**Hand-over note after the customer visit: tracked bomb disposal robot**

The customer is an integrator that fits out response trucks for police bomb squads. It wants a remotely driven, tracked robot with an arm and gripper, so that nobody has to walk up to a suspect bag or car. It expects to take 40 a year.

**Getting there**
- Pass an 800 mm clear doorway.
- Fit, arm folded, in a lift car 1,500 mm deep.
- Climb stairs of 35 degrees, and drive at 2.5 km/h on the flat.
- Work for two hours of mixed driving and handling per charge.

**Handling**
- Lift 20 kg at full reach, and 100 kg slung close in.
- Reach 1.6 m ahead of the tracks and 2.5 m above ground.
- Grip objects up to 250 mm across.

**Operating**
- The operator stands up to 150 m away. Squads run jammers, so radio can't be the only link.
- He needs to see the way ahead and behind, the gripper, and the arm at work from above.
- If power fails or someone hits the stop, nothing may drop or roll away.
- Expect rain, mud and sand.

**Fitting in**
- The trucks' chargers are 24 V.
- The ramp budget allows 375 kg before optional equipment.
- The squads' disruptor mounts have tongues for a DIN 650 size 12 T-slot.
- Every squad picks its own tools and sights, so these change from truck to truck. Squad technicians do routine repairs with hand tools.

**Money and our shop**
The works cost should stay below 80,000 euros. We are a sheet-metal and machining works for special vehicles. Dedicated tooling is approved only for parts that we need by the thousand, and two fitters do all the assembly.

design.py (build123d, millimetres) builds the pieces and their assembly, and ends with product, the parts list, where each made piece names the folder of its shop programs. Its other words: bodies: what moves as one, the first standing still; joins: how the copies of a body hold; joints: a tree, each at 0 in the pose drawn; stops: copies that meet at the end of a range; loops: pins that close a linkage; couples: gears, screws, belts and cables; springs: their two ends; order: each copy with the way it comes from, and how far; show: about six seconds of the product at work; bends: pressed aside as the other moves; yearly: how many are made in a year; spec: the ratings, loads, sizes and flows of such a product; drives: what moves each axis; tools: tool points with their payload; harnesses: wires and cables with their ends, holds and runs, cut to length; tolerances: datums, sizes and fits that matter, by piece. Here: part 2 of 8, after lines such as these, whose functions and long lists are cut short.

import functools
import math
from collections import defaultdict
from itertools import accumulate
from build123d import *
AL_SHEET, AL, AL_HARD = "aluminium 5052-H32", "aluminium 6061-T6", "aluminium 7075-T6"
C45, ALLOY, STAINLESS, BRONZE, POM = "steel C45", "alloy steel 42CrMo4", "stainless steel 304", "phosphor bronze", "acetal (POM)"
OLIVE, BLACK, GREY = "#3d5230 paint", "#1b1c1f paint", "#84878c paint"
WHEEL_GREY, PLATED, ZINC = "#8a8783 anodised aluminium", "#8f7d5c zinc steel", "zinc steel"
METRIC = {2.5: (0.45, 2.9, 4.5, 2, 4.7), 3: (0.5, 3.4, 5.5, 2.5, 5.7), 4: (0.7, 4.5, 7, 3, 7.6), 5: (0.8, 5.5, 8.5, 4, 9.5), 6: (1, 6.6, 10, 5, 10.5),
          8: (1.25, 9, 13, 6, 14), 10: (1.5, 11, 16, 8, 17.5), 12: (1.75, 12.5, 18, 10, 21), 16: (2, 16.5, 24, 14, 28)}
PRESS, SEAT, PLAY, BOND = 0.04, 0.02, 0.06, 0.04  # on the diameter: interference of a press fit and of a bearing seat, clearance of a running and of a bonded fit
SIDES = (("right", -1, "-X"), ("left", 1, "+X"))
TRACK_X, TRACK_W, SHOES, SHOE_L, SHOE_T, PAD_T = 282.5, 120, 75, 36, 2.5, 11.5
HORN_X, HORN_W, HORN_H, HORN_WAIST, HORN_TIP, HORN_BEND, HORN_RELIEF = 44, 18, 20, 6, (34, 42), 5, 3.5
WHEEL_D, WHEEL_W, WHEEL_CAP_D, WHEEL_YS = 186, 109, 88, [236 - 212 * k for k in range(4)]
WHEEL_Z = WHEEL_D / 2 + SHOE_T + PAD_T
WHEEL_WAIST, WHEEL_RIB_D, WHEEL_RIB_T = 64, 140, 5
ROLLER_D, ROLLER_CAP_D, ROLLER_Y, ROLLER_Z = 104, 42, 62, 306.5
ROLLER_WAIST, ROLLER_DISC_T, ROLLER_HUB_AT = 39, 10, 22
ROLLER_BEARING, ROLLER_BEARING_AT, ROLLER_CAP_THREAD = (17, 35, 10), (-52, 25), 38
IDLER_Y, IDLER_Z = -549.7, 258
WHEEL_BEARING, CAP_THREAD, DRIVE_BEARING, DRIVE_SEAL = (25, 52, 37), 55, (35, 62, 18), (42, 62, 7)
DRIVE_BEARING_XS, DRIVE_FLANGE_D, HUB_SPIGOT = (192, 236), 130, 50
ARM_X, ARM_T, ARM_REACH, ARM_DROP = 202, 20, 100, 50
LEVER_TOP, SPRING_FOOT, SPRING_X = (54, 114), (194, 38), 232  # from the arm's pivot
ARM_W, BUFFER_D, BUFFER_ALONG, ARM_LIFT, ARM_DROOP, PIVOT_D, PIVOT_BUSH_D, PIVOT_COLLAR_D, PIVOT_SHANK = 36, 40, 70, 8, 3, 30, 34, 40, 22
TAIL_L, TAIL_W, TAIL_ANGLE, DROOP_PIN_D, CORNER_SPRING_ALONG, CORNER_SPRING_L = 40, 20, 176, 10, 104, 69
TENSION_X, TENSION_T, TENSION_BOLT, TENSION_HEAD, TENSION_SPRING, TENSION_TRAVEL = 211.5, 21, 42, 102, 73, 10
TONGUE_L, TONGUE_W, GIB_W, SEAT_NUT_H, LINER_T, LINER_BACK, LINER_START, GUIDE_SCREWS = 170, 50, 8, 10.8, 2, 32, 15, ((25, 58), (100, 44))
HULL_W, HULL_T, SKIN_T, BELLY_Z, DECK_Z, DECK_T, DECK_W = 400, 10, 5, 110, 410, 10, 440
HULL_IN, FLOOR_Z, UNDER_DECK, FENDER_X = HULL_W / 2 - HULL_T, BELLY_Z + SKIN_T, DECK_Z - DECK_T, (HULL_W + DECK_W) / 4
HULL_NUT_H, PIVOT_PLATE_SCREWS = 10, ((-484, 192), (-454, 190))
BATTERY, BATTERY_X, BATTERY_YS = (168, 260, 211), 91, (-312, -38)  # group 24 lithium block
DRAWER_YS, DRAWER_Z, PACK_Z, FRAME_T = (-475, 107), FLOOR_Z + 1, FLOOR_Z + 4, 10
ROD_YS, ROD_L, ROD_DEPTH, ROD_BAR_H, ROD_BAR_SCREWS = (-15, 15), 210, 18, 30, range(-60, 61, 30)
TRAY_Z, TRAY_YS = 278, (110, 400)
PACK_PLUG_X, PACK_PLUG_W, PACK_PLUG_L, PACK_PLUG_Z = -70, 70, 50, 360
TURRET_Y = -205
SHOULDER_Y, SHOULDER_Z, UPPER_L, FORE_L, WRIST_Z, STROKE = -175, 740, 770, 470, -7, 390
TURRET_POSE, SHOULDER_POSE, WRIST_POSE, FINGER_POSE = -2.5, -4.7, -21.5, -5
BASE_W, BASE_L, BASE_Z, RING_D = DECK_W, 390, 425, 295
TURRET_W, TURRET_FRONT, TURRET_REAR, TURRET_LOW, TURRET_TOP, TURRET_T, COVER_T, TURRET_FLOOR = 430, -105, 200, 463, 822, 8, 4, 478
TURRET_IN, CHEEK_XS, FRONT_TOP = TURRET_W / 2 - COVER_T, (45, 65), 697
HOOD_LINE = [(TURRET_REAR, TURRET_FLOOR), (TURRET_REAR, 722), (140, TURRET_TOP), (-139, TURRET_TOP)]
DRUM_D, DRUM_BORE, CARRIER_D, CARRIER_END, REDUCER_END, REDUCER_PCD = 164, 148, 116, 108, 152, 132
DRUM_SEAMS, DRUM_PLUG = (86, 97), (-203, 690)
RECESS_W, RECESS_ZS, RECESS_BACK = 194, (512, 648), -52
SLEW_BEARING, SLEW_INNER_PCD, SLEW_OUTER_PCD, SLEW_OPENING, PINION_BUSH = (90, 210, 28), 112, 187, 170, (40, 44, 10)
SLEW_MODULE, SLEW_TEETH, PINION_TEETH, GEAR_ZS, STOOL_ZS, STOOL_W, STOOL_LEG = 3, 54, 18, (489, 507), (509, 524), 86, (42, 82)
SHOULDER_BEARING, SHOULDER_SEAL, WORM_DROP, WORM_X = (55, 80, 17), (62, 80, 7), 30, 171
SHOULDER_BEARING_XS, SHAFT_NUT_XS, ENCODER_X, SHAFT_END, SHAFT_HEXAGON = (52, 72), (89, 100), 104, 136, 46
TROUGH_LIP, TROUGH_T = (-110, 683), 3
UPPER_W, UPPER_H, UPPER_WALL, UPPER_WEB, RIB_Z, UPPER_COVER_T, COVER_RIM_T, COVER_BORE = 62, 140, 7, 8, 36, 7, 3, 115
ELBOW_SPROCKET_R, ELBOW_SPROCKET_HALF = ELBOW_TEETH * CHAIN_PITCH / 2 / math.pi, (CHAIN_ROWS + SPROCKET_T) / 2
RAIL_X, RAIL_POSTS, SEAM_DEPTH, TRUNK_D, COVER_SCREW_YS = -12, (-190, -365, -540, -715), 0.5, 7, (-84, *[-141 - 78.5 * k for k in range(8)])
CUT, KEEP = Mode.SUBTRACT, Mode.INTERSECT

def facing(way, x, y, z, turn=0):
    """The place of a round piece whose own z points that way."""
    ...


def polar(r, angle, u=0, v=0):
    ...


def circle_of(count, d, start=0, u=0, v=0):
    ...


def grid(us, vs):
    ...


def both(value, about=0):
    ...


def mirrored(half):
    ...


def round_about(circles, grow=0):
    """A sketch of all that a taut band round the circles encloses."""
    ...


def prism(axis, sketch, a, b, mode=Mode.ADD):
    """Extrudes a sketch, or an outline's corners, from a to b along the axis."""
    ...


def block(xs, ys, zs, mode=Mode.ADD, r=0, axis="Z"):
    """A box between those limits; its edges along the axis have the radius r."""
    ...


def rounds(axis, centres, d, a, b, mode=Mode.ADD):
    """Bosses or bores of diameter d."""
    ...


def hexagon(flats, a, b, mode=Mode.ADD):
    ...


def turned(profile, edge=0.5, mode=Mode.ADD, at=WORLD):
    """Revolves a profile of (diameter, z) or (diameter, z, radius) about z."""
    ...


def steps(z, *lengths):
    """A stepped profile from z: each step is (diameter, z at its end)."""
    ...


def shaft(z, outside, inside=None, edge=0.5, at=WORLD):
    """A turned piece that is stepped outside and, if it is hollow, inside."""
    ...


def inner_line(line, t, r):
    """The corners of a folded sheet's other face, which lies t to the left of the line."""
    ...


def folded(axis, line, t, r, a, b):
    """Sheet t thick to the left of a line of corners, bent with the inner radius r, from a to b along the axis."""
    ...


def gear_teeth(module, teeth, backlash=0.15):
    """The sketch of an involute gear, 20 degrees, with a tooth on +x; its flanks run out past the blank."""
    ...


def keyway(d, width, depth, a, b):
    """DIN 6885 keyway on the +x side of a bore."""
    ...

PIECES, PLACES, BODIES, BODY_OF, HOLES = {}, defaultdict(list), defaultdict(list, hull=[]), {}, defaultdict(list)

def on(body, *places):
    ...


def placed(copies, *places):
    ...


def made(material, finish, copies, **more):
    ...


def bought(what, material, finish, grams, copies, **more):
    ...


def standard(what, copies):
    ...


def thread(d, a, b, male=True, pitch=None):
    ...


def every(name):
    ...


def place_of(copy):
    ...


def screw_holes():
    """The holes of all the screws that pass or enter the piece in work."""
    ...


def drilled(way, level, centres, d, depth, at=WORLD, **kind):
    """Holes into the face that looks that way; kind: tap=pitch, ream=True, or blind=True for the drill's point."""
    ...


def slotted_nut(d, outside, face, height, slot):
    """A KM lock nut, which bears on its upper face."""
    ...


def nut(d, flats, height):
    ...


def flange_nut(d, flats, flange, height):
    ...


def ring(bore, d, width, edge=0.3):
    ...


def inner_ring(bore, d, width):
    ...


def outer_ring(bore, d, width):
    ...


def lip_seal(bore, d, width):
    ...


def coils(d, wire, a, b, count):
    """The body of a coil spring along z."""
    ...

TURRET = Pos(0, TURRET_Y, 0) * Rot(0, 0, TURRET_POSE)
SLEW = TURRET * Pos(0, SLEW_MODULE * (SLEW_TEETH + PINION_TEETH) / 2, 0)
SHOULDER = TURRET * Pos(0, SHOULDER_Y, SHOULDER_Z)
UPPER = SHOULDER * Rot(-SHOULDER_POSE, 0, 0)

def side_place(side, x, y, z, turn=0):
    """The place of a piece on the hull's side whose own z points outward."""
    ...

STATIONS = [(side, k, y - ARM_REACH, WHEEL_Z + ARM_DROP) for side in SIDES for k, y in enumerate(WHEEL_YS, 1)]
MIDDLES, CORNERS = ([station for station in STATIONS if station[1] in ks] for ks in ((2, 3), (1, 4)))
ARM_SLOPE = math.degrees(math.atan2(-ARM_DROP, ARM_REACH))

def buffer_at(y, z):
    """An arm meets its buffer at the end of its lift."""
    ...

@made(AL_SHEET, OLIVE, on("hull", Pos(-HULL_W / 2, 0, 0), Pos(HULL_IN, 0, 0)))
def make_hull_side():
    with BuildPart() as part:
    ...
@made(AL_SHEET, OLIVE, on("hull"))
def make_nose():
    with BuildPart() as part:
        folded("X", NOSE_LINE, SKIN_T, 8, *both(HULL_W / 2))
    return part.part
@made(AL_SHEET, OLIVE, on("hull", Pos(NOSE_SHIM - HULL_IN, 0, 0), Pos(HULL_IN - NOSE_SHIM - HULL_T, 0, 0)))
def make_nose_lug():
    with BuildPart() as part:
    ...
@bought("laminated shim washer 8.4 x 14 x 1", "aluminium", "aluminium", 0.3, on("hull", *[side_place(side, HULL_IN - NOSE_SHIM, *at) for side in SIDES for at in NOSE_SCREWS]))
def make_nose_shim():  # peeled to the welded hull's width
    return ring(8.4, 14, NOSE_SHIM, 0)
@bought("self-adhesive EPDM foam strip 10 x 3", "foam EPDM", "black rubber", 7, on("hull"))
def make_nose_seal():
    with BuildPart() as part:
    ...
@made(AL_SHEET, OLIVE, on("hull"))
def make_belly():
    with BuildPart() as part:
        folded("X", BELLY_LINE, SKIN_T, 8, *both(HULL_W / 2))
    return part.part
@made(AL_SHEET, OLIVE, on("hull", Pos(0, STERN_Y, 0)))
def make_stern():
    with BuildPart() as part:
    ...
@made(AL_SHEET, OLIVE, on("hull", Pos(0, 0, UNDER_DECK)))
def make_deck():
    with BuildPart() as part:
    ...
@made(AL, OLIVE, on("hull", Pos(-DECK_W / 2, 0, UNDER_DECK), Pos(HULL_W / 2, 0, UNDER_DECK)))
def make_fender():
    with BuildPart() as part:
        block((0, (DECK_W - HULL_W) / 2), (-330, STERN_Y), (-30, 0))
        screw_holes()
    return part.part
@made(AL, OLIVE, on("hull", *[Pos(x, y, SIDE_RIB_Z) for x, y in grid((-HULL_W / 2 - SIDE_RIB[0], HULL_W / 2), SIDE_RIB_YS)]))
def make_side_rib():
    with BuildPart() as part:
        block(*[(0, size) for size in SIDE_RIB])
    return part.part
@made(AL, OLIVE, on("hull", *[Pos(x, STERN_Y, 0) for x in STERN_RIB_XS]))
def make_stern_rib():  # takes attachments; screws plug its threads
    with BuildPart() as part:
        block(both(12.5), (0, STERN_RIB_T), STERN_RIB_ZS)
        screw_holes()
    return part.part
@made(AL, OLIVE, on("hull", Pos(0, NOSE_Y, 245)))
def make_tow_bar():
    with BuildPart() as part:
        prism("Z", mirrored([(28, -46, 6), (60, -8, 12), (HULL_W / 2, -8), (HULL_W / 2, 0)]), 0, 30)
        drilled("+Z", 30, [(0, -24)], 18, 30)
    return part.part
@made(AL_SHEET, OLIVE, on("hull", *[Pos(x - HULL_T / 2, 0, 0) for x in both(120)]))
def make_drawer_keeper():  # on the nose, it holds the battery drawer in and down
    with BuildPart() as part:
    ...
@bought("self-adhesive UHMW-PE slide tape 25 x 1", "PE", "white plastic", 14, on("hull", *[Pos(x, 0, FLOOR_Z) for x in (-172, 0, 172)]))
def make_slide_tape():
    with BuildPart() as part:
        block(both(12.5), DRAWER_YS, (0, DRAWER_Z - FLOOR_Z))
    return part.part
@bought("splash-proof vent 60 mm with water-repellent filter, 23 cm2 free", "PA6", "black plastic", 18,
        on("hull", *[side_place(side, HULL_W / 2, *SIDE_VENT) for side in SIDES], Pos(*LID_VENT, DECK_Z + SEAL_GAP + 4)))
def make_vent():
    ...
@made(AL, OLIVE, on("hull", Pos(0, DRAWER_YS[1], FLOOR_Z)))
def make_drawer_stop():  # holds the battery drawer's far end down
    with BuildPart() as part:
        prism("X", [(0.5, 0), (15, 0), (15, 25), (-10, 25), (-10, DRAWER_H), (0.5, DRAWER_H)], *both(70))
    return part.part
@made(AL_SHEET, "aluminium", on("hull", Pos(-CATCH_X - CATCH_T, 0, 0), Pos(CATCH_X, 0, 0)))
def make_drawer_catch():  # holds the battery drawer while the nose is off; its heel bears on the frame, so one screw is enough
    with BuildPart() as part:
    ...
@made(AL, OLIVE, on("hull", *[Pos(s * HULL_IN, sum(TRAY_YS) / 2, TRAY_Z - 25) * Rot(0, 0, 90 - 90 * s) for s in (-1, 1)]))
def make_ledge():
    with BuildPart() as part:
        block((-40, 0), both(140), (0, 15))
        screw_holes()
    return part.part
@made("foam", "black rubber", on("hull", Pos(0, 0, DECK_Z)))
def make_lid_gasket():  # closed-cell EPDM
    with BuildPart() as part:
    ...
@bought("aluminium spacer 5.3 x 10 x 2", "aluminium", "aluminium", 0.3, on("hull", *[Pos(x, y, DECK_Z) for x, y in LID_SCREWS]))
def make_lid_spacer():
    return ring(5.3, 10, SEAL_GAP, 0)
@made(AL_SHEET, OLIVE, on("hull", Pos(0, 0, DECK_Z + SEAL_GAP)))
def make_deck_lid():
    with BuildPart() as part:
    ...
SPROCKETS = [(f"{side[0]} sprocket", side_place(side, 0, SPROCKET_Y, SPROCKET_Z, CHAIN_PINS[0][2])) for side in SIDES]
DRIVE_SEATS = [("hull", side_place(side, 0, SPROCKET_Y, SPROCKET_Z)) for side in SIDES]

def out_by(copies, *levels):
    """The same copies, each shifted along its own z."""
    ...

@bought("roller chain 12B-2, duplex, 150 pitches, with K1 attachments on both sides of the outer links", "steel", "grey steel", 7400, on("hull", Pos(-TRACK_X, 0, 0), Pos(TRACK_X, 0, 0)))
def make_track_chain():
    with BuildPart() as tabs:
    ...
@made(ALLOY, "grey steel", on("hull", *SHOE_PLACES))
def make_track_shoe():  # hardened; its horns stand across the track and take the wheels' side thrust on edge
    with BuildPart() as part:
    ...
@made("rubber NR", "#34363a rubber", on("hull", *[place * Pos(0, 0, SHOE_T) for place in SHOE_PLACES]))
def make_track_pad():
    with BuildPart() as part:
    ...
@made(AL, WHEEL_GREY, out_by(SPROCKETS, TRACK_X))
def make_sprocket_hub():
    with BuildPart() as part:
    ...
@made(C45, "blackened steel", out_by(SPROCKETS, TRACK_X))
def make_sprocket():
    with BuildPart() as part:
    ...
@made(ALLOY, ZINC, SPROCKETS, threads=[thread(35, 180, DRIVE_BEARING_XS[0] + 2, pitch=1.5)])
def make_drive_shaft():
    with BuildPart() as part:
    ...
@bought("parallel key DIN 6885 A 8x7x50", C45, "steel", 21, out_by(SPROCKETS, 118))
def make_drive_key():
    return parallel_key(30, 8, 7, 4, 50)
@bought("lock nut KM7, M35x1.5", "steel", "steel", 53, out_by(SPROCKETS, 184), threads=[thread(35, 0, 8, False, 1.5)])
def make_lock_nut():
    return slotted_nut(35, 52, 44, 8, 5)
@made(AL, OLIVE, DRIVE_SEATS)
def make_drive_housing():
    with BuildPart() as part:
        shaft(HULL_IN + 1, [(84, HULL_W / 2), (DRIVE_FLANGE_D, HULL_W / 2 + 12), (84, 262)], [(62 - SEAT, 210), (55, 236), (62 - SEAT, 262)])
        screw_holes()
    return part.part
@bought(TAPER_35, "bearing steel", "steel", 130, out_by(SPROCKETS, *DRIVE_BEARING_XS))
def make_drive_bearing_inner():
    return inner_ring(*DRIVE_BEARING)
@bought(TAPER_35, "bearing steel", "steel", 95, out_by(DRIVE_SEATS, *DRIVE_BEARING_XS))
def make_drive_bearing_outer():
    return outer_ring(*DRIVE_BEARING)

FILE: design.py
@bought("shaft seal 42 x 62 x 7, NBR", "rubber NBR", "black rubber", 22, out_by(DRIVE_SEATS, 255))
def make_drive_seal():
    return lip_seal(*DRIVE_SEAL)


TRACK_MOTOR = "bevel gearbox 56:1 with hollow shaft 30, DC motor 24 V 1 kW, spring brake 8 N m and encoder"


@bought(TRACK_MOTOR, "steel and aluminium", "dark grey paint", 14500, DRIVE_SEATS)
def make_track_motor():
    with BuildPart() as part:
        shaft(72, [(DRIVE_FLANGE_D - 4, 174), (DRIVE_FLANGE_D, HULL_IN)], [(0, 100), (50.1, 179), (86, HULL_IN)], 2)
        block((-85, -30), both(48), (77, 173), r=8, axis="X")
        shaft(85, [(96, 95), (104, 245), (96, 250), (100, 288), (60, 305)], edge=2, at=facing("-X", 0, 0, 125))
        screw_holes()
    return part.part


@bought(TRACK_MOTOR, "steel", "steel", 740, SPROCKETS)
def make_track_motor_output():
    with BuildPart() as part:
        shaft(101, [(50, 178)], [(30, 178)])
        keyway(30, 8, 3.3, 101, 178)
    return part.part


# --- Wheels and suspension

ROAD = [(f"{side[0]} arm {k}", f"{side[0]} wheel {k}", side_place(side, TRACK_X, y + ARM_REACH, WHEEL_Z)) for side, k, y, z in STATIONS]
IDLERS = [(f"{side[0]} tensioner", f"{side[0]} idler", side_place(side, TRACK_X, IDLER_Y, IDLER_Z)) for side in SIDES]
ROLLERS = [("hull", f"{side[0]} roller", side_place(side, TRACK_X, ROLLER_Y, ROLLER_Z)) for side in SIDES]
AXLES, WHEELS = [(a, p) for a, _, p in ROAD + IDLERS + ROLLERS], [(w, p) for _, w, p in ROAD + IDLERS + ROLLERS]
BEARING_HALF, CAP_SEAT, ROLLER_NUT_AT = WHEEL_BEARING[2] / 2, WHEEL_W / 2 - 4, ROLLER_BEARING_AT[1] + ROLLER_BEARING[2]
WHEEL_THREAD, CAP_STUD = [thread(CAP_THREAD, CAP_SEAT - 16, CAP_SEAT, False, 1.5)], [thread(CAP_THREAD, CAP_SEAT - 13, CAP_SEAT - 3, pitch=1.5)]


def twin_wheel(d, cap_d, *rib):
    with BuildPart() as part:
        half = [*rib, (WHEEL_WAIST, HORN_X + 1), (d, WHEEL_W / 2 - 8), (d, WHEEL_W / 2)]
        bore = steps(-WHEEL_W / 2, (45, -BEARING_HALF), (WHEEL_BEARING[1] - PRESS, BEARING_HALF - 0.5), (CAP_THREAD - 1.6, CAP_SEAT - 16), (CAP_THREAD, CAP_SEAT), (cap_d + 0.4, WHEEL_W / 2))
        turned([*[(w, -z) for w, z in reversed(half)], *half, *reversed(bore)], 1)
    return part.part


def wheel_cap(d):
    """Screwed in with a pin spanner and thread locker, it clamps the bearing's outer ring."""
    with BuildPart() as part:
        shaft(BEARING_HALF, [(WHEEL_BEARING[1], CAP_SEAT - 13), (CAP_THREAD, CAP_SEAT - 3), (CAP_THREAD - 2.4, CAP_SEAT + 0.3), (d, WHEEL_W / 2)], [(45, WHEEL_W / 2 - 5), (0, WHEEL_W / 2)])
        drilled("+Z", WHEEL_W / 2, grid(both(20), [0]), 3, 3, blind=True)
    return part.part


def stud_thread(a, b, male=True):
    return thread(20, a, b, male, 1.5)


def hull_stud(face):
    """A plain shank in the hull's reamed hole takes the bending; the thread begins behind the plate."""
    return [(20, face - HULL_T - 2), (17.7, face - HULL_T + 1), (PIVOT_SHANK - BOND, face)]


def axle(start, stud):
    with BuildPart() as part:
        root = stud[-1][1]
        shaft(start, [*stud, (34, -BEARING_HALF), (25, BEARING_HALF - 0.5), (13, BEARING_HALF + 2.5), (16, BEARING_HALF + 16)], edge=1)
        for s in (-1, 1):
            block((s * 15, s * 20), both(20), (root + 1.5, root + 13.5), CUT)
    return part.part


@made(AL, WHEEL_GREY, WHEELS[:10], threads=WHEEL_THREAD)
def make_wheel():  # only its two rims bear, on the shoes; its middle rib runs 1.5 clear of the chain
    return twin_wheel(WHEEL_D, WHEEL_CAP_D, (WHEEL_RIB_D, WHEEL_RIB_T / 2), (WHEEL_WAIST, WHEEL_RIB_T / 2 + 0.5))


@made(AL, WHEEL_GREY, WHEELS[10:], threads=[thread(ROLLER_CAP_THREAD, CAP_SEAT - 11, CAP_SEAT, False, 1.5)])
def make_return_roller():  # only its middle disc bears, on the chain's middle plates, with the upper run's 40 N; its rims run 1.5 clear of the shoes
    with BuildPart() as part:
        (_, seat, width), (inner, outer), disc = ROLLER_BEARING, ROLLER_BEARING_AT, ROLLER_DISC_T / 2
        rim = [(WHEEL_WAIST, HORN_X + 1), (ROLLER_D, WHEEL_W / 2 - 6), (ROLLER_D, WHEEL_W / 2)]
        middle = [(ROLLER_WAIST, 10 - HORN_X), (ROLLER_WAIST, -disc - 1), (WHEEL_WAIST, -disc), (WHEEL_WAIST, disc), (ROLLER_WAIST, disc + 1), (ROLLER_WAIST, ROLLER_HUB_AT - 3), (WHEEL_WAIST, ROLLER_HUB_AT)]
        bore = steps(-WHEEL_W / 2, (seat - SEAT, inner + width + 0.2), (28, outer), (seat - SEAT, outer + width - 0.5), (ROLLER_CAP_THREAD - 1.6, CAP_SEAT - 11), (ROLLER_CAP_THREAD, CAP_SEAT), (ROLLER_CAP_D + 0.4, WHEEL_W / 2))
        turned([*[(d, -z) for d, z in reversed(rim)], *middle, *rim, *reversed(bore)])
    return part.part


@made(AL, "#4b4e54 anodised aluminium", WHEELS[:10], threads=CAP_STUD)
def make_wheel_cap():
    return wheel_cap(WHEEL_CAP_D)


@made(AL, "#4b4e54 anodised aluminium", WHEELS[10:], threads=[thread(ROLLER_CAP_THREAD, CAP_SEAT - 9, CAP_SEAT - 3, pitch=1.5)])
def make_roller_cap():  # screwed in with a pin spanner and thread locker, it clamps the outer bearing's ring
    with BuildPart() as part:
        outside = [(ROLLER_BEARING[1] - 0.5, CAP_SEAT - 9), (ROLLER_CAP_THREAD, CAP_SEAT - 3), (ROLLER_CAP_THREAD - 2.4, CAP_SEAT + 0.3), (ROLLER_CAP_D, WHEEL_W / 2)]
        shaft(ROLLER_NUT_AT, outside, [(30, WHEEL_W / 2 - 6), (0, WHEEL_W / 2)])
        drilled("+Z", WHEEL_W / 2, grid(both(12), [0]), 3, 3, blind=True)
    return part.part


AXLE_ROOT, ROLLER_ROOT, HULL_STUD_L = ARM_X + ARM_T - TRACK_X, HULL_W / 2 - TRACK_X, HULL_T + HULL_NUT_H


@made(ALLOY, ZINC, AXLES[:10], threads=[stud_thread(AXLE_ROOT - ARM_T, AXLE_ROOT - 3), thread(16, BEARING_HALF + 2.5, BEARING_HALF + 16)])
def make_wheel_axle():
    return axle(AXLE_ROOT - ARM_T, [(20, AXLE_ROOT - 3), (17.7, AXLE_ROOT)])


@made(ALLOY, ZINC, AXLES[10:], threads=[stud_thread(ROLLER_ROOT - HULL_STUD_L, ROLLER_ROOT - HULL_T - 2), thread(12, ROLLER_NUT_AT + 2, ROLLER_NUT_AT + 12)])
def make_roller_axle():
    with BuildPart() as part:
        shaft(ROLLER_ROOT - HULL_STUD_L, [*hull_stud(ROLLER_ROOT), (34, -WHEEL_W / 2 - 2), (22, ROLLER_BEARING_AT[0]), (ROLLER_BEARING[0], ROLLER_NUT_AT - 1), (9.4, ROLLER_NUT_AT + 2), (12, ROLLER_NUT_AT + 12)], edge=1)
        for s in (-1, 1):
            block((s * 15, s * 20), both(20), (ROLLER_ROOT + 1.5, ROLLER_ROOT + 13.5), CUT)
    return part.part


SMALL_BEARING = "sealed deep groove ball bearing 17 x 35 x 10"  # 6003-2RS


@bought(SMALL_BEARING, "bearing steel", "steel", 16, out_by(AXLES[10:], *ROLLER_BEARING_AT))
def make_roller_bearing_inner():
    return inner_ring(*ROLLER_BEARING)


@bought(SMALL_BEARING, "bearing steel", "steel", 23, out_by(WHEELS[10:], *ROLLER_BEARING_AT))
def make_roller_bearing_outer():
    return outer_ring(*ROLLER_BEARING)


@made(AL_HARD, "aluminium", out_by(AXLES[10:], ROLLER_BEARING_AT[0] + ROLLER_BEARING[2]))
def make_roller_sleeve():  # between the bearings' inner rings
    return ring(ROLLER_BEARING[0] + 0.5, 22, ROLLER_BEARING_AT[1] - ROLLER_BEARING_AT[0] - ROLLER_BEARING[2])


@bought("low flange nut M12, self-locking", "steel", ZINC, 16, out_by(AXLES[10:], ROLLER_NUT_AT), threads=[thread(12, 0, 10, False)])
def make_roller_nut():
    return flange_nut(12, 18, 23, 10)


HUB_BEARING = "sealed double-row ball bearing 25 x 52 x 37"  # a wheel hub type, DAC25520037, whose play is set for a press fit


@bought(HUB_BEARING, "bearing steel", "steel", 130, out_by(AXLES[:10], -BEARING_HALF))
def make_wheel_bearing_inner():
    return inner_ring(*WHEEL_BEARING)


@bought(HUB_BEARING, "bearing steel", "steel", 180, out_by(WHEELS[:10], -BEARING_HALF))
def make_wheel_bearing_outer():
    return outer_ring(*WHEEL_BEARING)


@bought("low flange nut M16, self-locking", "steel", ZINC, 38, out_by(AXLES[:10], BEARING_HALF), threads=[thread(16, 0, 13, False)])
def make_axle_nut():
    return flange_nut(16, 24, 34, 13)


def arm_places(stations):
    return [(f"{side[0]} arm {k}", Pos(side[1] * (ARM_X + ARM_T / 2), y, z)) for side, k, y, z in stations]


def swing_arm(lever):
    with BuildPart() as part:
        prism("X", round_about([(0, 0, ARM_W / 2), (ARM_REACH, -ARM_DROP, ARM_W / 2)]), *both(ARM_T / 2))
        rounds("X", [(0, 0)], 48, *both(ARM_T / 2))
        tail = [(0, -TAIL_W / 2, 0), (TAIL_L, -TAIL_W / 2, 4), (TAIL_L, TAIL_W / 2, 4), (0, TAIL_W / 2, 0)]  # meets the droop pin
        prism("X", [(*polar(across, TAIL_ANGLE + 90, *polar(along, TAIL_ANGLE)), r) for along, across, r in tail], *both(ARM_T / 2))
        if lever:
            prism("X", round_about([(0, 0, 20), (*LEVER_TOP, 14)]), *both(ARM_T / 2))
            drilled("+X", ARM_T / 2, [LEVER_TOP], 12, ARM_T, tap=1.75)
        drilled("+X", ARM_T / 2, [(0, 0)], PIVOT_BUSH_D, ARM_T, ream=True)
        drilled("+X", ARM_T / 2, [(ARM_REACH, -ARM_DROP)], 20, ARM_T, tap=1.5)
        screw_holes()
    return part.part


def cross_thread(d, y, z, half, pitch=None):
    return {**thread(d, 0, 0, False, pitch), "from": [-half, y, z], "to": [half, y, z]}


@made("structural steel S355", PLATED, arm_places(MIDDLES), threads=[cross_thread(20, ARM_REACH, -ARM_DROP, ARM_T / 2, 1.5), cross_thread(12, *LEVER_TOP, ARM_T / 2)])
def make_bell_crank():
    return swing_arm(True)


@made("structural steel S355", PLATED, arm_places(CORNERS), threads=[cross_thread(20, ARM_REACH, -ARM_DROP, ARM_T / 2, 1.5)])
def make_swing_arm():
    return swing_arm(False)


@bought("wrapped bush 30 x 34 x 20, PTFE lined", "bronze", "bronze", 30, [(f"{side[0]} arm {k}", side_place(side, ARM_X, y, z)) for side, k, y, z in STATIONS])
def make_arm_bush():
    return ring(PIVOT_D, PIVOT_BUSH_D, ARM_T)


@made(ALLOY, ZINC, on("hull", *[side_place(side, HULL_W / 2, y, z) for side, _, y, z in STATIONS]), threads=[stud_thread(-HULL_STUD_L, -HULL_T - 2)])
def make_pivot_pin():
    with BuildPart() as part:
        top = ARM_X + ARM_T - HULL_W / 2 + 0.2
        shaft(-HULL_STUD_L, [*hull_stud(0), (PIVOT_COLLAR_D, ARM_X - HULL_W / 2 - 0.1), (PIVOT_D - PLAY, top)], edge=1)
        drilled("+Z", top, circle_of(4, 20), 5, 6, blind=True)  # for a pin spanner
        screw_holes()
    return part.part


@bought("body washer 10.5 x 40 x 2.5", "steel", ZINC, 23, on("hull", *[side_place(side, ARM_X + ARM_T + 0.2, y, z) for side, _, y, z in STATIONS]))
def make_pivot_washer():
    return ring(10.5, PIVOT_COLLAR_D, 2.5)


FRONT_PIVOT = STATIONS[3][2:]


# It is the nut of the front pivot, which lies near the hull side's free edge. A blow of 8 kN on the wheel gives 150 MPa in the hull side and 430 in the plate
@made(ALLOY, ZINC, on("hull", Pos(-HULL_IN, 0, 0), Pos(HULL_IN - HULL_NUT_H, 0, 0)), threads=[{**stud_thread(0, 0, False), "from": [0, *FRONT_PIVOT], "to": [HULL_NUT_H, *FRONT_PIVOT]}])
def make_pivot_plate():
    with BuildPart() as part:
        prism("X", [(-549, 184, 6), (-498, 131, 6), (-438, 131, 6), (-438, 230, 6), (-549, 212, 6)], 0, HULL_NUT_H)
        drilled("+X", HULL_NUT_H, [FRONT_PIVOT], 20, HULL_NUT_H, tap=1.5)
        screw_holes()
    return part.part


HULL_STUDS = on("hull", *[side_place(side, HULL_IN, y, z) for side, k, y, z in STATIONS if k < 4], *[side_place(side, HULL_IN, ROLLER_Y, ROLLER_Z) for side in SIDES])


@bought("thin flange nut M20 x 1.5, flange 38, class 10", "steel", ZINC, 45, out_by(HULL_STUDS, -HULL_NUT_H), threads=[stud_thread(0, HULL_NUT_H - 2, False)])
def make_hull_nut():  # nut and stud end 5 from the batteries
    with BuildPart() as part:
        hexagon(30, 0, HULL_NUT_H)
        rounds("Z", [(0, 0)], 38, HULL_NUT_H - 3, HULL_NUT_H)
        rounds("Z", [(0, 0)], 20, 0, HULL_NUT_H, CUT)
    return part.part


def post(*lengths, flats):
    with BuildPart() as part:
        shaft(-18, [(12, -3), (9.5, 0), *lengths], edge=0.8)
        for s in (-1, 1):
            block((s * 8.5, s * 20), both(20), flats, CUT)
        screw_holes()
    return part.part


def eye_post(root):
    return post((20, SPRING_X - root - 2.5), (12, SPRING_X - root + 2.5), flats=(1.5, 9.5))


@made(C45, ZINC, on("hull", *[side_place(side, HULL_W / 2, *buffer_at(y, z)) for side, _, y, z in STATIONS]), threads=[thread(12, -18, -3)])
def make_buffer_post():
    return post((20, 24), flats=(18, 24))


@bought("polyurethane bump ring 40 x 18 for a 20 pin, 90 Shore A", "rubber PU", "black rubber", 20, on("hull", *[side_place(side, HULL_W / 2, *buffer_at(y, z)) for side, _, y, z in STATIONS]))
def make_buffer():
    return ring(19.4, BUFFER_D, 18, 1)


@made(C45, ZINC, on("hull", *[side_place(side, HULL_W / 2, y + SPRING_FOOT[0], z + SPRING_FOOT[1]) for side, _, y, z in MIDDLES]), threads=[thread(12, -18, -3)])
def make_spring_post():
    return eye_post(HULL_W / 2)


@made(C45, ZINC, [(f"{side[0]} arm {k}", side_place(side, ARM_X + ARM_T, y + LEVER_TOP[0], z + LEVER_TOP[1])) for side, k, y, z in MIDDLES], threads=[thread(12, -18, -3)])
def make_lever_post():
    return eye_post(ARM_X + ARM_T)


EYE_POSTS = every("Spring post") + every("Lever post")


@bought("body washer 6.4 x 20 x 1.6", "steel", ZINC, 3.5, [(BODY_OF[c], place_of(c) * Pos(0, 0, SPRING_X + 2.5 - abs(place_of(c).position.X))) for c in EYE_POSTS])
def make_eye_washer():
    return ring(6.4, 20, 1.6, 0)


@standard("ISO4035 M12", on("hull", *[place * Pos(0, 0, -HULL_T - 6) for place in PLACES["Buffer post"] + PLACES["Spring post"]]))
def make_post_nut():
    return nut(12, 18, 6)


SPRING_L = math.dist(LEVER_TOP, SPRING_FOOT)
SPRING_LEAN = math.degrees(math.atan2(SPRING_FOOT[0] - LEVER_TOP[0], LEVER_TOP[1] - SPRING_FOOT[1]))


@bought("tension spring 4 x 22, free length 153 inside the eyes, 16.6 N/mm", "spring steel", "grey steel", 165,
        on("hull", *[Pos(side[1] * SPRING_X, y + SPRING_FOOT[0], z + SPRING_FOOT[1]) * Rot(SPRING_LEAN, 0, 0) for side, _, y, z in MIDDLES]))
def make_wheel_spring():
    with BuildPart() as part:
        coils(22, 4, 26, SPRING_L - 26, 27)
        for eye, way in ((1, 1), (SPRING_L - 1, -1)):
            block(both(2), both(2), (eye, eye + way * 26))
            block(both(2), both(8), (eye + way * 22, eye + way * 26))
            rounds("X", [(0, eye)], 22, *both(2))
            rounds("X", [(0, eye)], 14, *both(2), CUT)
    return part.part


# The corner wheels stand on 620 N of preload and are sprung up to 1850 N; the middle ones on 390, up to 750
CORNER_FEET = [Pos(side[1] * (ARM_X + ARM_T / 2), y, z) * Rot(ARM_SLOPE, 0, 0) * Pos(0, CORNER_SPRING_ALONG, ARM_W / 2) for side, _, y, z in CORNERS]


@bought("die spring 22 x 12.5, ground ends, free length 76, 85 N/mm", "spring steel", "blackened steel", 75, on("hull", *CORNER_FEET))
def make_corner_spring():  # behind its wheel
    with BuildPart() as part:
        coils(22, 4.75, 0, CORNER_SPRING_L, 10)
    return part.part


@made(AL, OLIVE, on("hull", *[foot * Pos(0, 0, CORNER_SPRING_L) for foot in CORNER_FEET]))
def make_spring_seat():
    with BuildPart() as part:
        block(both(ARM_X + ARM_T / 2 - HULL_W / 2), both(20), (0, 20))
        screw_holes()
    return part.part


TENSIONERS = [(f"{side[0]} tensioner", side_place(side, TENSION_X, IDLER_Y, IDLER_Z)) for side in SIDES]
GUIDE_FACES = (HULL_W / 2 - TENSION_X, TENSION_T / 2)
TONGUE_BACK, SLOT_END, GIB_EDGE = GUIDE_FACES[0] + LINER_T, TONGUE_L + TENSION_TRAVEL, TONGUE_W / 2 - GIB_W + 0.8

# The track pushes 71 outboard of the slide and 23 degrees off it. The tongue is guided over 155, at least 132 when adjusted; on acetal, friction takes a third of the push at most
@made(AL_HARD, "#9a8f78 anodised aluminium", TENSIONERS, threads=[stud_thread(TONGUE_BACK, GUIDE_FACES[1], False)])
def make_tension_slider():
    with BuildPart() as part:
        half, top = [(-TENSION_HEAD, 56, 4), (-TENSION_SPRING, 56, 2), (-TENSION_SPRING, TONGUE_W / 2 - 0.1, 3.5), (TONGUE_L, TONGUE_W / 2 - 0.1, 3)], GUIDE_FACES[1]
        prism("Z", [*half, *[(u, -v, r) for u, v, r in reversed(half)]], TONGUE_BACK, top)
        block((-TENSION_HEAD, -TENSION_SPRING + 8), both(60), (top - 2, top), CUT)  # clears the track when its horns touch the idler
        for s in (-1, 1):  # the tongue's flanges run in the liners under the guide's gibs
            block((-6, TONGUE_L + 10), (s * (TONGUE_W / 2 - GIB_W), s * TONGUE_W), (0, top), CUT, 3.5)
        block((60, TONGUE_L - 12), both(10), (TONGUE_BACK + 3, top), CUT, 9)
        drilled("+Z", top, [(0, 0)], 20, top - TONGUE_BACK, tap=1.5)
        drilled("+Z", top - 2, grid([12 - TENSION_HEAD], both(TENSION_BOLT / 2)), 5, top - 2 - TONGUE_BACK)
        drilled("-X", -TENSION_HEAD, grid(both(TENSION_BOLT), [0]), 13, TENSION_HEAD - TENSION_SPRING)
        drilled("-X", -TENSION_HEAD, [(0, 0)], 10, 20, tap=1.5)
    return part.part


@made(AL, OLIVE, on("hull", *[place for _, place in TENSIONERS]))
def make_tension_guide():
    with BuildPart() as part:
        half = [(SEAT_NUT_H, 68, 3), (40, 68, 8), (56, 54, 8), (112, 54, 8), (128, 40, 8), (SLOT_END + 8, 40, 8), (SLOT_END + 28, 12, 8)]
        prism("Z", [*half, *[(u, -v, r) for u, v, r in reversed(half)]], *GUIDE_FACES)
        block((-20, SLOT_END + 6), both(GIB_EDGE), GUIDE_FACES, CUT, 6.5)
        block((-20, LINER_START + 10), both(TONGUE_W / 2 + 1), (GUIDE_FACES[0], 1), CUT)
        block((LINER_START, SLOT_END), both(LINER_BACK), (GUIDE_FACES[0], LINER_T), CUT, 3.2)
        screw_holes()
    return part.part


@made(POM, "black plastic", on("hull", *[place * Pos((LINER_START + SLOT_END) / 2, 0, 0) * Rot(0, 0, turn) for _, place in TENSIONERS for turn in (0, 180)]))
def make_gib_liner():  # runs dry, and keeps the tongue off the guide and the hull
    with BuildPart() as part:
        reach = (SLOT_END - LINER_START) / 2 - 0.4
        prism("Z", mirrored([(reach, GIB_EDGE), (reach, LINER_BACK, 3.2)]), GUIDE_FACES[0], LINER_T)
        block(both(reach), (GIB_EDGE, TONGUE_W / 2 + 0.1), (TONGUE_BACK - 0.1, 0.1), CUT)
        screw_holes()
    return part.part


@bought("die spring, red, 22 x 12.5, ground ends, free length 88, 70 N/mm", "spring steel", "red paint", 85,
        on("hull", *[place * facing("-X", 0, v, 0) for _, place in TENSIONERS for v in both(TENSION_BOLT)]))
def make_tension_spring():
    with BuildPart() as part:
        coils(22, 4.75, 0, TENSION_SPRING, 10)
    return part.part


# Screw and nut hold each spring at 1050 N. Backed out of the guide together, they carry the idler up to 23 forward, the length of a shoe in the track
@standard("ISO4032 M12", on("hull", *[place * Pos(0, 0, -SEAT_NUT_H) for place in PLACES["Tension spring"]]))
def make_seat_nut():
    return nut(12, 18, SEAT_NUT_H)


# --- Supply and control in the hull


def drawer_plate(t, inset):
    block(both(HULL_IN - 1), DRAWER_YS, (0, t), r=4)
    for x, y in grid(both(BATTERY_X), BATTERY_YS):
        block(both(BATTERY[0] / 2 - inset, x), both(BATTERY[1] / 2 - inset, y), (0, t), CUT, 5)


@made(AL_SHEET, "aluminium", on("hull", Pos(0, 0, DRAWER_Z)))
def make_drawer_floor():
    with BuildPart() as part:
        drawer_plate(PACK_Z - DRAWER_Z, 20)
        screw_holes()
    return part.part


@made(AL_SHEET, "aluminium", on("hull", Pos(0, 0, PACK_Z)))
def make_battery_frame():
    with BuildPart() as part:
        drawer_plate(FRAME_T, -0.4)
        rounds("Z", grid(both(60), [DRAWER_YS[0] + 16]), 14, 0, FRAME_T, CUT)  # for the hooks that draw it out
        screw_holes()
    return part.part


# Its screws lead the rods' pull straight into the floor on which the batteries stand: 50 MPa in the bar at 3 kN
@made(AL, "aluminium", on("hull", *[Pos(0, y, PACK_Z + FRAME_T) for y in BATTERY_YS]))
def make_rod_bar():
    with BuildPart() as part:
        block(both(6), both(ROD_BAR_SCREWS[-1] + 8), (0, ROD_BAR_H))
        drilled("+Z", ROD_BAR_H, grid([0], ROD_YS), 6, ROD_DEPTH + 2, tap=1)
        screw_holes()
    return part.part


BATTERY_POLES, POLE_FUSE_H = grid([-45], both(100)), 16


@bought("lithium iron phosphate battery 12.8 V 100 Ah, group 24, with 100 A protection circuit, for two in series", "lithium cells and ABS", "grey plastic", 11750, on("hull", *[Pos(x, y, PACK_Z) for x, y in grid(both(BATTERY_X), BATTERY_YS)]),
        threads=[{**thread(6, 0, 0), "from": [x, y, BATTERY[2] + 6], "to": [x, y, BATTERY[2] + 18]} for x, y in BATTERY_POLES])
def make_battery():
    with BuildPart() as part:
        block(both(BATTERY[0] / 2), both(BATTERY[1] / 2), (0, BATTERY[2]), r=6)
        rounds("Z", BATTERY_POLES, 18, BATTERY[2], BATTERY[2] + 6)
        rounds("Z", BATTERY_POLES, 6, BATTERY[2], BATTERY[2] + 18)
    return part.part


def pole_seat(battery, plus):
    """The face for a pole's cable lug, which leaves along x; on a string's last pole it is the top of the fuse."""
    seat = place_of(f"Battery-{battery}") * Pos(*BATTERY_POLES[plus], BATTERY[2] + 6)
    return seat * Pos(0, 0, POLE_FUSE_H) * Rot(0, 0, -90) if plus and battery % 2 == 0 else seat


@bought("battery pole fuse 58 V 80 A, 10 kA, with stud M6", "PPS and copper", "black plastic", 35, on("hull", pole_seat(2, 1), pole_seat(4, 1)), threads=[thread(6, -POLE_FUSE_H, -3, False), thread(6, 0, 12)])
def make_pole_fuse():
    with BuildPart() as part:
        block(both(11), both(11), (-POLE_FUSE_H, 0), r=7)
        rounds("Z", [(0, 0)], 6, -POLE_FUSE_H, -3, CUT)
        rounds("Z", [(0, 0)], 6, 0, 12)
    return part.part


@bought("insulated pole nut M6 with hood", "rubber EPDM and brass", "black rubber", 10, on("hull", *[pole_seat(battery, plus) for battery in range(1, 5) for plus in (0, 1)]), threads=[thread(6, 2, 13, False)])
def make_pole_cap():
    with BuildPart() as part:
        turned([(26, -3), (30, -3), (30, 16), (0, 16), (0, 13), (6, 13), (6, 2), (11, 2), (11, 14), (26, 14)], 0)
        block((8, 16), both(6), (-3, 12), CUT)
    return part.part


@made(AL_SHEET, "aluminium", on("hull", *[Pos(0, y, PACK_Z + BATTERY[2]) for y in BATTERY_YS]))
def make_battery_clamp():
    with BuildPart() as part:
        block(both(110), both(25), (0, 8), r=6)
        drilled("+Z", 8, grid([0], ROD_YS), METRIC[6][1], 8)
        screw_holes()
    return part.part


RODS = on("hull", *[Pos(0, middle + y, PACK_Z) for middle in BATTERY_YS for y in ROD_YS])


@standard(f"ROD M6x{ROD_L}", out_by(RODS, FRAME_T + ROD_BAR_H - ROD_DEPTH + ROD_L))
def make_battery_rod():
    with BuildPart() as part:
        shaft(-ROD_L, [(6, 0)])
    return part.part


@standard("ISO4032 M6", out_by(RODS, BATTERY[2] + 8))
def make_battery_nut():  # 2 N m each
    return nut(6, 10, 5.2)


PACK_PLUG, CLAMP_TOP = Pos(PACK_PLUG_X, BATTERY_YS[1] + PACK_PLUG_L / 2, 0), PACK_Z + BATTERY[2] + 8


@bought("drawer connector, finger-proof battery half, 2 poles 175 A, two screw terminals on each", "PC and copper", "grey plastic", 130, on("hull", PACK_PLUG))
def make_pack_plug():
    with BuildPart() as part:
        block(both(PACK_PLUG_W / 2), (-PACK_PLUG_L, 0), (CLAMP_TOP, PACK_PLUG_Z + 14), r=3)
        rounds("Y", grid(both(16), [PACK_PLUG_Z]), 10, -25, 0, CUT)
        screw_holes()
    return part.part


@bought("drawer connector, vehicle half, 2 poles 175 A, contacts floating by 2 mm", "PC and copper", "grey plastic", 150, on("hull", PACK_PLUG))
def make_pack_socket():
    with BuildPart() as part:
        block(both(PACK_PLUG_W / 2), (1, 28), (PACK_PLUG_Z - 14, UNDER_DECK), r=3)
        for x in both(16):
            shaft(-1, [(10, 22)], edge=2, at=facing("-Y", x, 0, PACK_PLUG_Z))
        screw_holes()
    return part.part


TRAY_FEET = grid(both(160), (130, 380))


@bought("rubber mount 16 x 10 with steel sleeve", "rubber NR", "black rubber", 5, on("hull", *[Pos(x, y, TRAY_Z - 10) for x, y in TRAY_FEET]))
def make_tray_mount():
    return ring(6.2, 16, 10)


@made(AL_SHEET, "aluminium", on("hull", Pos(0, 0, TRAY_Z)))
def make_electronics_tray():
    with BuildPart() as part:
        block(both(172), (TRAY_YS[0] + 10, TRAY_YS[1]), (0, 4), r=8)
        for x in both(85):
            block(both(46, x), (138, 235), (0, 4), CUT, 8)
        screw_holes()
    return part.part


# --- Turret


def in_turret(x=0, y=0, z=0):
    return on("turret", TURRET * Pos(x, y, z))


BASE = Pos(0, TURRET_Y, 0)


@made(AL_HARD, BLACK, on("hull", BASE))
def make_turret_base():
    with BuildPart() as part:
        block(both(BASE_W / 2), both(BASE_L / 2), (DECK_Z, BASE_Z), r=5)
        rounds("Z", [(0, 0)], 70, DECK_Z, BASE_Z, CUT)
        screw_holes()
    return part.part


@made(AL, BLACK, on("hull", *[BASE * Pos(x, -175, BASE_Z) for x in both(205)]))
def make_corner_block():
    with BuildPart() as part:
        block(both(17), both(20), (0, 18), r=2)
        block(both(18), both(5), (10, 18), CUT)
        screw_holes()
    return part.part


SLEWING_RING = "sealed four-point slewing bearing 90 x 210 x 31"


@bought(SLEWING_RING, "bearing steel", "steel", 1600, on("hull", BASE * Pos(0, 0, BASE_Z)))
def make_slew_bearing_inner():
    with BuildPart() as part:
        add(inner_ring(*SLEW_BEARING))
        screw_holes()
    return part.part


@bought(SLEWING_RING, "bearing steel", "steel", 3700, in_turret(z=BASE_Z + 3))
def make_slew_bearing_outer():
    with BuildPart() as part:
        add(outer_ring(*SLEW_BEARING))
        screw_holes()
    return part.part


@made(AL, "#8f7750 anodised aluminium", in_turret(z=TURRET_LOW))
def make_turret_ring():
    with BuildPart() as part:
        shaft(BASE_Z + 1.5 - TURRET_LOW, [(RING_D, 0)], [(RING_D - 16, -12), (SLEW_BEARING[1] + 0.2, -7), (SLEW_OPENING, 0)], 1)
        screw_holes()
    return part.part


def with_teeth(module, teeth, a, b, backlash=0.15, helix=0, sector=None):
    """Cuts the gaps of a gear into a blank."""
    with BuildSketch() as gaps:
        Circle(module * (teeth + 4) / 2)
        if sector:
            add(sector, mode=KEEP)
        add(gear_teeth(module, teeth, backlash), mode=CUT)
    if not helix:
        return prism("Z", gaps.sketch, a, b, CUT)
    twist = math.degrees((b - a + 2) * math.tan(math.radians(helix)) / (module * teeth / 2))
    add(Solid.extrude_linear_with_rotation(Pos(0, 0, a - 1) * Rot(0, 0, -twist / 2) * gaps.face(), (0, 0, a - 1), (0, 0, b - a + 2), twist), mode=CUT)


@made(ALLOY, "blackened steel", on("hull", BASE))
def make_slew_gear():
    with BuildPart() as part:
        shaft(BASE_Z + 22, [(SLEW_BEARING[0] - 0.1, BASE_Z + SLEW_BEARING[2]), (136, GEAR_ZS[0]), (SLEW_MODULE * (SLEW_TEETH + 2), GEAR_ZS[1]), (60 - PLAY, 519)], [(82, 500), (50, 519)])
        with_teeth(SLEW_MODULE, SLEW_TEETH, *GEAR_ZS)
        screw_holes()
    return part.part


PINION_TURN = (TURRET_POSE * SLEW_TEETH + 180) / PINION_TEETH


@made(ALLOY, "blackened steel", on("pinion", SLEW * Pos(0, 0, GEAR_ZS[0]) * Rot(0, 0, PINION_TURN)))
def make_slew_pinion():  # it runs in a bush on each side of its teeth, so the gear motor gives torque only
    with BuildPart() as part:
        width, journal, foot = GEAR_ZS[1] - GEAR_ZS[0], PINION_BUSH[0] - PLAY, TURRET_FLOOR + 1 - GEAR_ZS[0]
        shaft(foot, [(journal, 0), (SLEW_MODULE * (PINION_TEETH + 2), width), (journal, 32)], [(24, 32)])
        with_teeth(SLEW_MODULE, PINION_TEETH, 0, width)
        keyway(24, 8, 3.3, foot, 32)
    return part.part


def gear_motor(*lengths, pilot, bore):
    """The case of a gear motor behind its mounting face: (diameter, length) of gearbox, motor, and brake or encoder."""
    ends = [-sum(length for _, length in lengths[:k]) for k in range(len(lengths) + 1)]
    shaft(ends[-1], [*reversed([(d, end) for (d, _), end in zip(lengths, ends)]), (pilot, 2)], [(0, -15), (bore + 0.1, 2)], 0.7)
    screw_holes()


def keyed_shaft(d, length, key, start):
    with BuildPart() as part:
        shaft(-15, [(d, length)])
        block((0, d / 2 + 0.4 * key), both(key / 2), (start, length - 2), r=key / 2, axis="X")
    return part.part


SLEW_MOTOR = "planetary gear motor 81 mm, 24 V 150 W, 400:1, 135 N m, with friction slip clutch, spring brake and absolute multi-turn encoder geared to the output, 24 V, CAN"
SLEW_FACE = SLEW * facing("-Z", 0, 0, STOOL_ZS[1])


@bought(SLEW_MOTOR, "steel", "dark grey paint", 4900, on("turret", SLEW_FACE))
def make_slew_motor():
    with BuildPart() as part:
        gear_motor((81, 105), (63, 105), (56, 35), pilot=50, bore=24)
    return part.part


@bought(SLEW_MOTOR, "steel", "steel", 210, on("pinion", SLEW_FACE * Rot(0, 0, -PINION_TURN)))
def make_slew_motor_shaft():
    return keyed_shaft(24 - BOND, 44, 8, 6)


@made(AL, "aluminium", on("turret", SLEW))
def make_slew_stool():
    with BuildPart() as part:
        block(both(STOOL_W / 2), (-52, STOOL_LEG[1]), STOOL_ZS)
        block(both(STOOL_W / 2), STOOL_LEG, (TURRET_FLOOR + PINION_BUSH[2], STOOL_ZS[0]))
        rounds("Z", [(0, 0)], PINION_BUSH[1], *STOOL_ZS, CUT)
        rounds("Z", [(0, 0)], 50 + PLAY, STOOL_ZS[1] - 3, STOOL_ZS[1], CUT)
        screw_holes()
    return part.part


@made(AL, "aluminium", on("turret", SLEW * Pos(0, 0, TURRET_FLOOR)))
def make_slew_foot():
    with BuildPart() as part:
        prism("Z", mirrored([(27, -28, 26), (27, 10, 12), (STOOL_W / 2, STOOL_LEG[0]), (STOOL_W / 2, STOOL_LEG[1])]), 0, PINION_BUSH[2])
        rounds("Z", [(0, 0)], PINION_BUSH[1], 0, PINION_BUSH[2], CUT)
        screw_holes()
    return part.part


@bought("wrapped bush 40 x 44 x 10, PTFE lined", "bronze", "bronze", 20, out_by(on("turret", SLEW), TURRET_FLOOR, STOOL_ZS[0]))
def make_pinion_bush():
    return ring(*PINION_BUSH)


@bought("magnetic encoder ring 60 x 72, absolute 18 bit", "steel", "black steel", 90, on("hull", BASE * Pos(0, 0, GEAR_ZS[1])))
def make_slew_encoder_ring():
    return ring(60, 72, 10)


@bought("magnetic encoder reader, 5 V, SSI", "zinc", "zinc", 45, in_turret(z=STOOL_ZS[1]))
def make_slew_encoder_reader():
    with BuildPart() as part:
        block(both(20), (36.5, 56), (-16, 0), r=2)
        screw_holes()
    return part.part


@made(AL, BLACK, in_turret())
def make_turret_floor():
    with BuildPart() as part:
        block(both(TURRET_IN), (TURRET_FRONT, TURRET_REAR), (TURRET_LOW, TURRET_FLOOR))
        rounds("Z", [(0, 0)], RING_D, TURRET_LOW, TURRET_FLOOR)
        rounds("Z", [(0, 0)], SLEW_OPENING, TURRET_LOW, TURRET_FLOOR, CUT)
        screw_holes()
    return part.part


FRONT_YS = (TURRET_FRONT, TURRET_FRONT + TURRET_T)


@made(AL, BLACK, in_turret())
def make_turret_front():
    with BuildPart() as part:
        block(both(TURRET_IN), FRONT_YS, (TURRET_FLOOR, FRONT_TOP))
        block(both(RECESS_W / 2), FRONT_YS, RECESS_ZS, CUT, 4, "Y")
        block(both(CHEEK_XS[0]), FRONT_YS, (TROUGH_LIP[1] - 2.5, FRONT_TOP), CUT)  # the trough drains through this notch
        screw_holes()
    return part.part


@made(AL, BLACK, in_turret(-CHEEK_XS[1]) + in_turret(CHEEK_XS[0]))
def make_turret_cheek():
    with BuildPart() as part:
        thick, hood = CHEEK_XS[1] - CHEEK_XS[0], inner_line(HOOD_LINE, TURRET_T, 12)
        arch = [(FRONT_YS[1], SHOULDER_Z), (FRONT_YS[1], 656), (-10, 656, 20), (95, 560, 20), (95, TURRET_FLOOR)]
        prism("X", [*hood[:-1], (SHOULDER_Y, hood[-1][1]), (SHOULDER_Y, SHOULDER_Z), *arch], 0, thick)
        rounds("X", [(SHOULDER_Y, SHOULDER_Z)], DRUM_D, 0, thick)
        rounds("X", [(SHOULDER_Y, SHOULDER_Z)], CARRIER_D, 0, thick, CUT)
        block((0, thick), (130, 176), (560, 690), CUT, 12, "X")  # the cables cross here
        screw_holes()
    return part.part


DRUM_DOWELS = [polar(REDUCER_PCD / 2, angle) for angle in (90, 150, 210, 270)]
DRUM_SEATS = [SHOULDER * facing(way, 0, 0, 0) for _, _, way in SIDES]
DRUMS, DRUM_SHAFTS = on("turret", *DRUM_SEATS), [("elbow input", UPPER * facing("-X", 0, 0, 0, 90)), ("upper arm", UPPER * facing("+X", 0, 0, 0))]


@made(AL, BLACK, DRUMS[:1])
def make_right_drum():
    return drum(-1)


@made(AL, BLACK, DRUMS[1:])
def make_left_drum():
    return drum(1)


def drum(up):
    with BuildPart() as part:
        shaft(CHEEK_XS[1], [*[step for x in DRUM_SEAMS for step in ((DRUM_D, x), (DRUM_D - 2, x + 2))], (DRUM_D, TURRET_IN)], [(DRUM_BORE, TURRET_IN)])
        block((0, DRUM_D), both(24, up * WORM_DROP), (WORM_X - 24, TURRET_IN + 20), CUT, 10, "X")  # lets the motor through
        block((0, DRUM_D), both(9, up * 39), (ENCODER_X - 10, WORM_X), CUT, 8.5, "X")  # and the encoder's lead
        screw_holes()
    return part.part


@made(AL_HARD, "aluminium", DRUMS)
def make_bearing_carrier():
    with BuildPart() as part:
        seat, (near, far) = SHOULDER_BEARING[1] - SEAT, SHOULDER_BEARING_XS
        bore = [(seat, near + SHOULDER_BEARING[2]), (73, far), (seat, SHAFT_NUT_XS[0]), (100, ENCODER_X - 3.5), (112 + PLAY, CARRIER_END)]
        shaft(CHEEK_XS[0], [(CARRIER_D - PLAY, CHEEK_XS[1]), (DRUM_BORE - 1, CARRIER_END)], bore)
        for angle in both(30):  # the encoder's lead drops into one of these slots
            prism("Z", [polar(across, angle + 90, *polar(along, angle)) for along, across in ((52, -4), (80, -4), (80, 4), (52, 4))], ENCODER_X - 3, CARRIER_END, CUT)
        screw_holes()
    return part.part


TAPER_55 = "taper roller bearing 32911, 55 x 80 x 17"  # two on each shaft, back to back, set by its lock nut


@bought(TAPER_55, "bearing steel", "steel", 150, out_by(DRUM_SHAFTS, *SHOULDER_BEARING_XS))
def make_shoulder_bearing_inner():
    return inner_ring(*SHOULDER_BEARING)

@bought(TAPER_55, "bearing steel", "steel", 130, out_by(DRUMS, *SHOULDER_BEARING_XS))
def make_shoulder_bearing_outer():
    return outer_ring(*SHOULDER_BEARING)


@bought("lock nut KM11, M55x2", "steel", "steel", 160, placed(DRUM_SHAFTS, facing("-Z", 0, 0, SHAFT_NUT_XS[1])), threads=[thread(55, 0, 11, False, 2)])
def make_shoulder_nut():
    return slotted_nut(55, 75, 64, 11, 7)


@bought("shaft seal 62 x 80 x 7, NBR", "rubber NBR", "black rubber", 24, out_by(DRUMS, CHEEK_XS[0]))
def make_shoulder_seal():
    return lip_seal(*SHOULDER_SEAL)


RING_ENCODER = "inductive ring encoder 52 x 112, absolute 18 bit, 5 V, SSI"


@bought(RING_ENCODER, "aluminium", "green plastic", 35, out_by(DRUM_SHAFTS, ENCODER_X - 3))
def make_joint_encoder_rotor():
    return ring(52 + PLAY, 77, 6)


@bought(RING_ENCODER, "aluminium", "green plastic", 85, out_by(DRUMS, ENCODER_X - 3.5))
def make_joint_encoder_stator():
    return ring(78, 112, 7)


def drum_gearbox(up, length):
    with BuildPart() as part:
        shaft(CARRIER_END, [(DRUM_BORE - 1, REDUCER_END), (114, 206)], [(98.1, SHAFT_END + 1), (0, 206)], 1)
        block((0, 88), both(20, up * WORM_DROP), both(19, WORM_X), r=6, axis="X")
        shaft(88, [(72, 98), (68, 78 + length), (72, 88 + length), (62, 122 + length)], edge=1, at=facing("+X", 0, up * WORM_DROP, WORM_X))
        block(both(5), both(7, REDUCER_PCD / 2 - 1), (CARRIER_END, CARRIER_END + 13), CUT, 4.5)  # one of its two dowel holes is a slot
        screw_holes()
    return part.part


def drum_output():
    with BuildPart() as part:
        shaft(CARRIER_END + 0.5, [(98, SHAFT_END + 1)])
        hexagon(SHAFT_HEXAGON, CARRIER_END, SHAFT_END + 1, CUT)
    return part.part


# The friction clutches sit on the worm wheels, ahead of the planetary stages, at 18 and 45 N m. They slip at 830 and 2200 N m on the joint, above the drives' peaks, and keep that torque as they slip
ELBOW_MOTOR = "worm and planetary gearbox 1800:1 with multi-plate friction slip clutch, hexagon output 46, DC motor 24 V 250 W and spring brake"
SHOULDER_MOTOR = "worm and planetary gearbox 2200:1 with multi-plate friction slip clutch, hexagon output 46, DC motor 24 V 400 W and spring brake"
DRUM_MOTOR_LS = (110, 145)


@bought(ELBOW_MOTOR, "steel and aluminium", "grey paint", 5500 + 2300, DRUMS[:1])
def make_elbow_gearbox():
    return drum_gearbox(-1, DRUM_MOTOR_LS[0])


@bought(ELBOW_MOTOR, "steel", "steel", 1250, DRUM_SHAFTS[:1])
def make_elbow_output():
    return drum_output()


@bought(SHOULDER_MOTOR, "steel and aluminium", "grey paint", 6800 + 3000, DRUMS[1:])
def make_shoulder_gearbox():
    return drum_gearbox(1, DRUM_MOTOR_LS[1])


@bought(SHOULDER_MOTOR, "steel", "steel", 1250, DRUM_SHAFTS[1:])
def make_shoulder_output():
    return drum_output()


def hexagon_end(flats, a, b):
    """Mills six flats on a shaft."""
    with BuildSketch() as waste:
        Circle(flats)
        RegularPolygon(flats / 2, 6, major_radius=False, mode=CUT)
    prism("Z", waste.sketch, a, b, CUT)


DRUM_JOURNAL = [(62, SHOULDER_BEARING_XS[0]), (55 + SEAT, SHAFT_NUT_XS[0] - 2), (52, SHAFT_NUT_XS[0] + 1.5), (55, SHAFT_NUT_XS[1]), (52, SHAFT_END)]
DRUM_THREAD = [thread(55, SHAFT_NUT_XS[0] + 1.5, SHAFT_NUT_XS[1], pitch=2)]


@made(ALLOY, "blackened steel", DRUM_SHAFTS[1:], threads=DRUM_THREAD)
def make_shoulder_shaft():
    with BuildPart() as part:
        shaft(26, [(50 - PLAY, UPPER_W / 2), (110, 43), *DRUM_JOURNAL], [(34, 90), (0, SHAFT_END)])
        hexagon_end(SHAFT_HEXAGON, CARRIER_END, SHAFT_END)
        screw_holes()
    return part.part


@made(ALLOY, "blackened steel", DRUM_SHAFTS[:1], threads=DRUM_THREAD)
def make_elbow_input_shaft():
    with BuildPart() as part:
        shaft(-49, [(30 - PLAY, -21), (47.5, ELBOW_SPROCKET_HALF), *DRUM_JOURNAL], [(0, 24), (30, SHAFT_END)])
        hexagon_end(SHAFT_HEXAGON, CARRIER_END, SHAFT_END)
        hexagon_end(42, -22, ELBOW_SPROCKET_HALF)
    return part.part


@bought("flanged bush 30 x 34 x 26, PTFE lined", "bronze", "bronze", 46, out_by(DRUM_SHAFTS[1:], 24))
def make_pilot_bush():
    with BuildPart() as part:
        shaft(0, [(42, 2), (34, 26)], [(30, 26)], 0.3)
    return part.part


@made(AL_SHEET, BLACK, in_turret())
def make_turret_hood():
    with BuildPart() as part:
        folded("X", HOOD_LINE, TURRET_T, 12, *both(TURRET_IN))
        block(both(CHEEK_XS[0]), (SHOULDER_Y, 105), (SHOULDER_Z, TURRET_TOP), CUT, 4)
        block(both(9, RAIL_X), (90, 122), (SHOULDER_Z, TURRET_TOP), CUT, 4)  # for the stowed arm's guard rail
        screw_holes()
    return part.part


HOOD_KNEE, HOOD_CREST = (Vector(*p[:2]) for p in inner_line(HOOD_LINE, TURRET_T, 12)[1:3])
TROUGH_SLOPE = math.degrees(math.atan2(HOOD_CREST.Y - TROUGH_LIP[1], HOOD_CREST.X - TROUGH_LIP[0]))
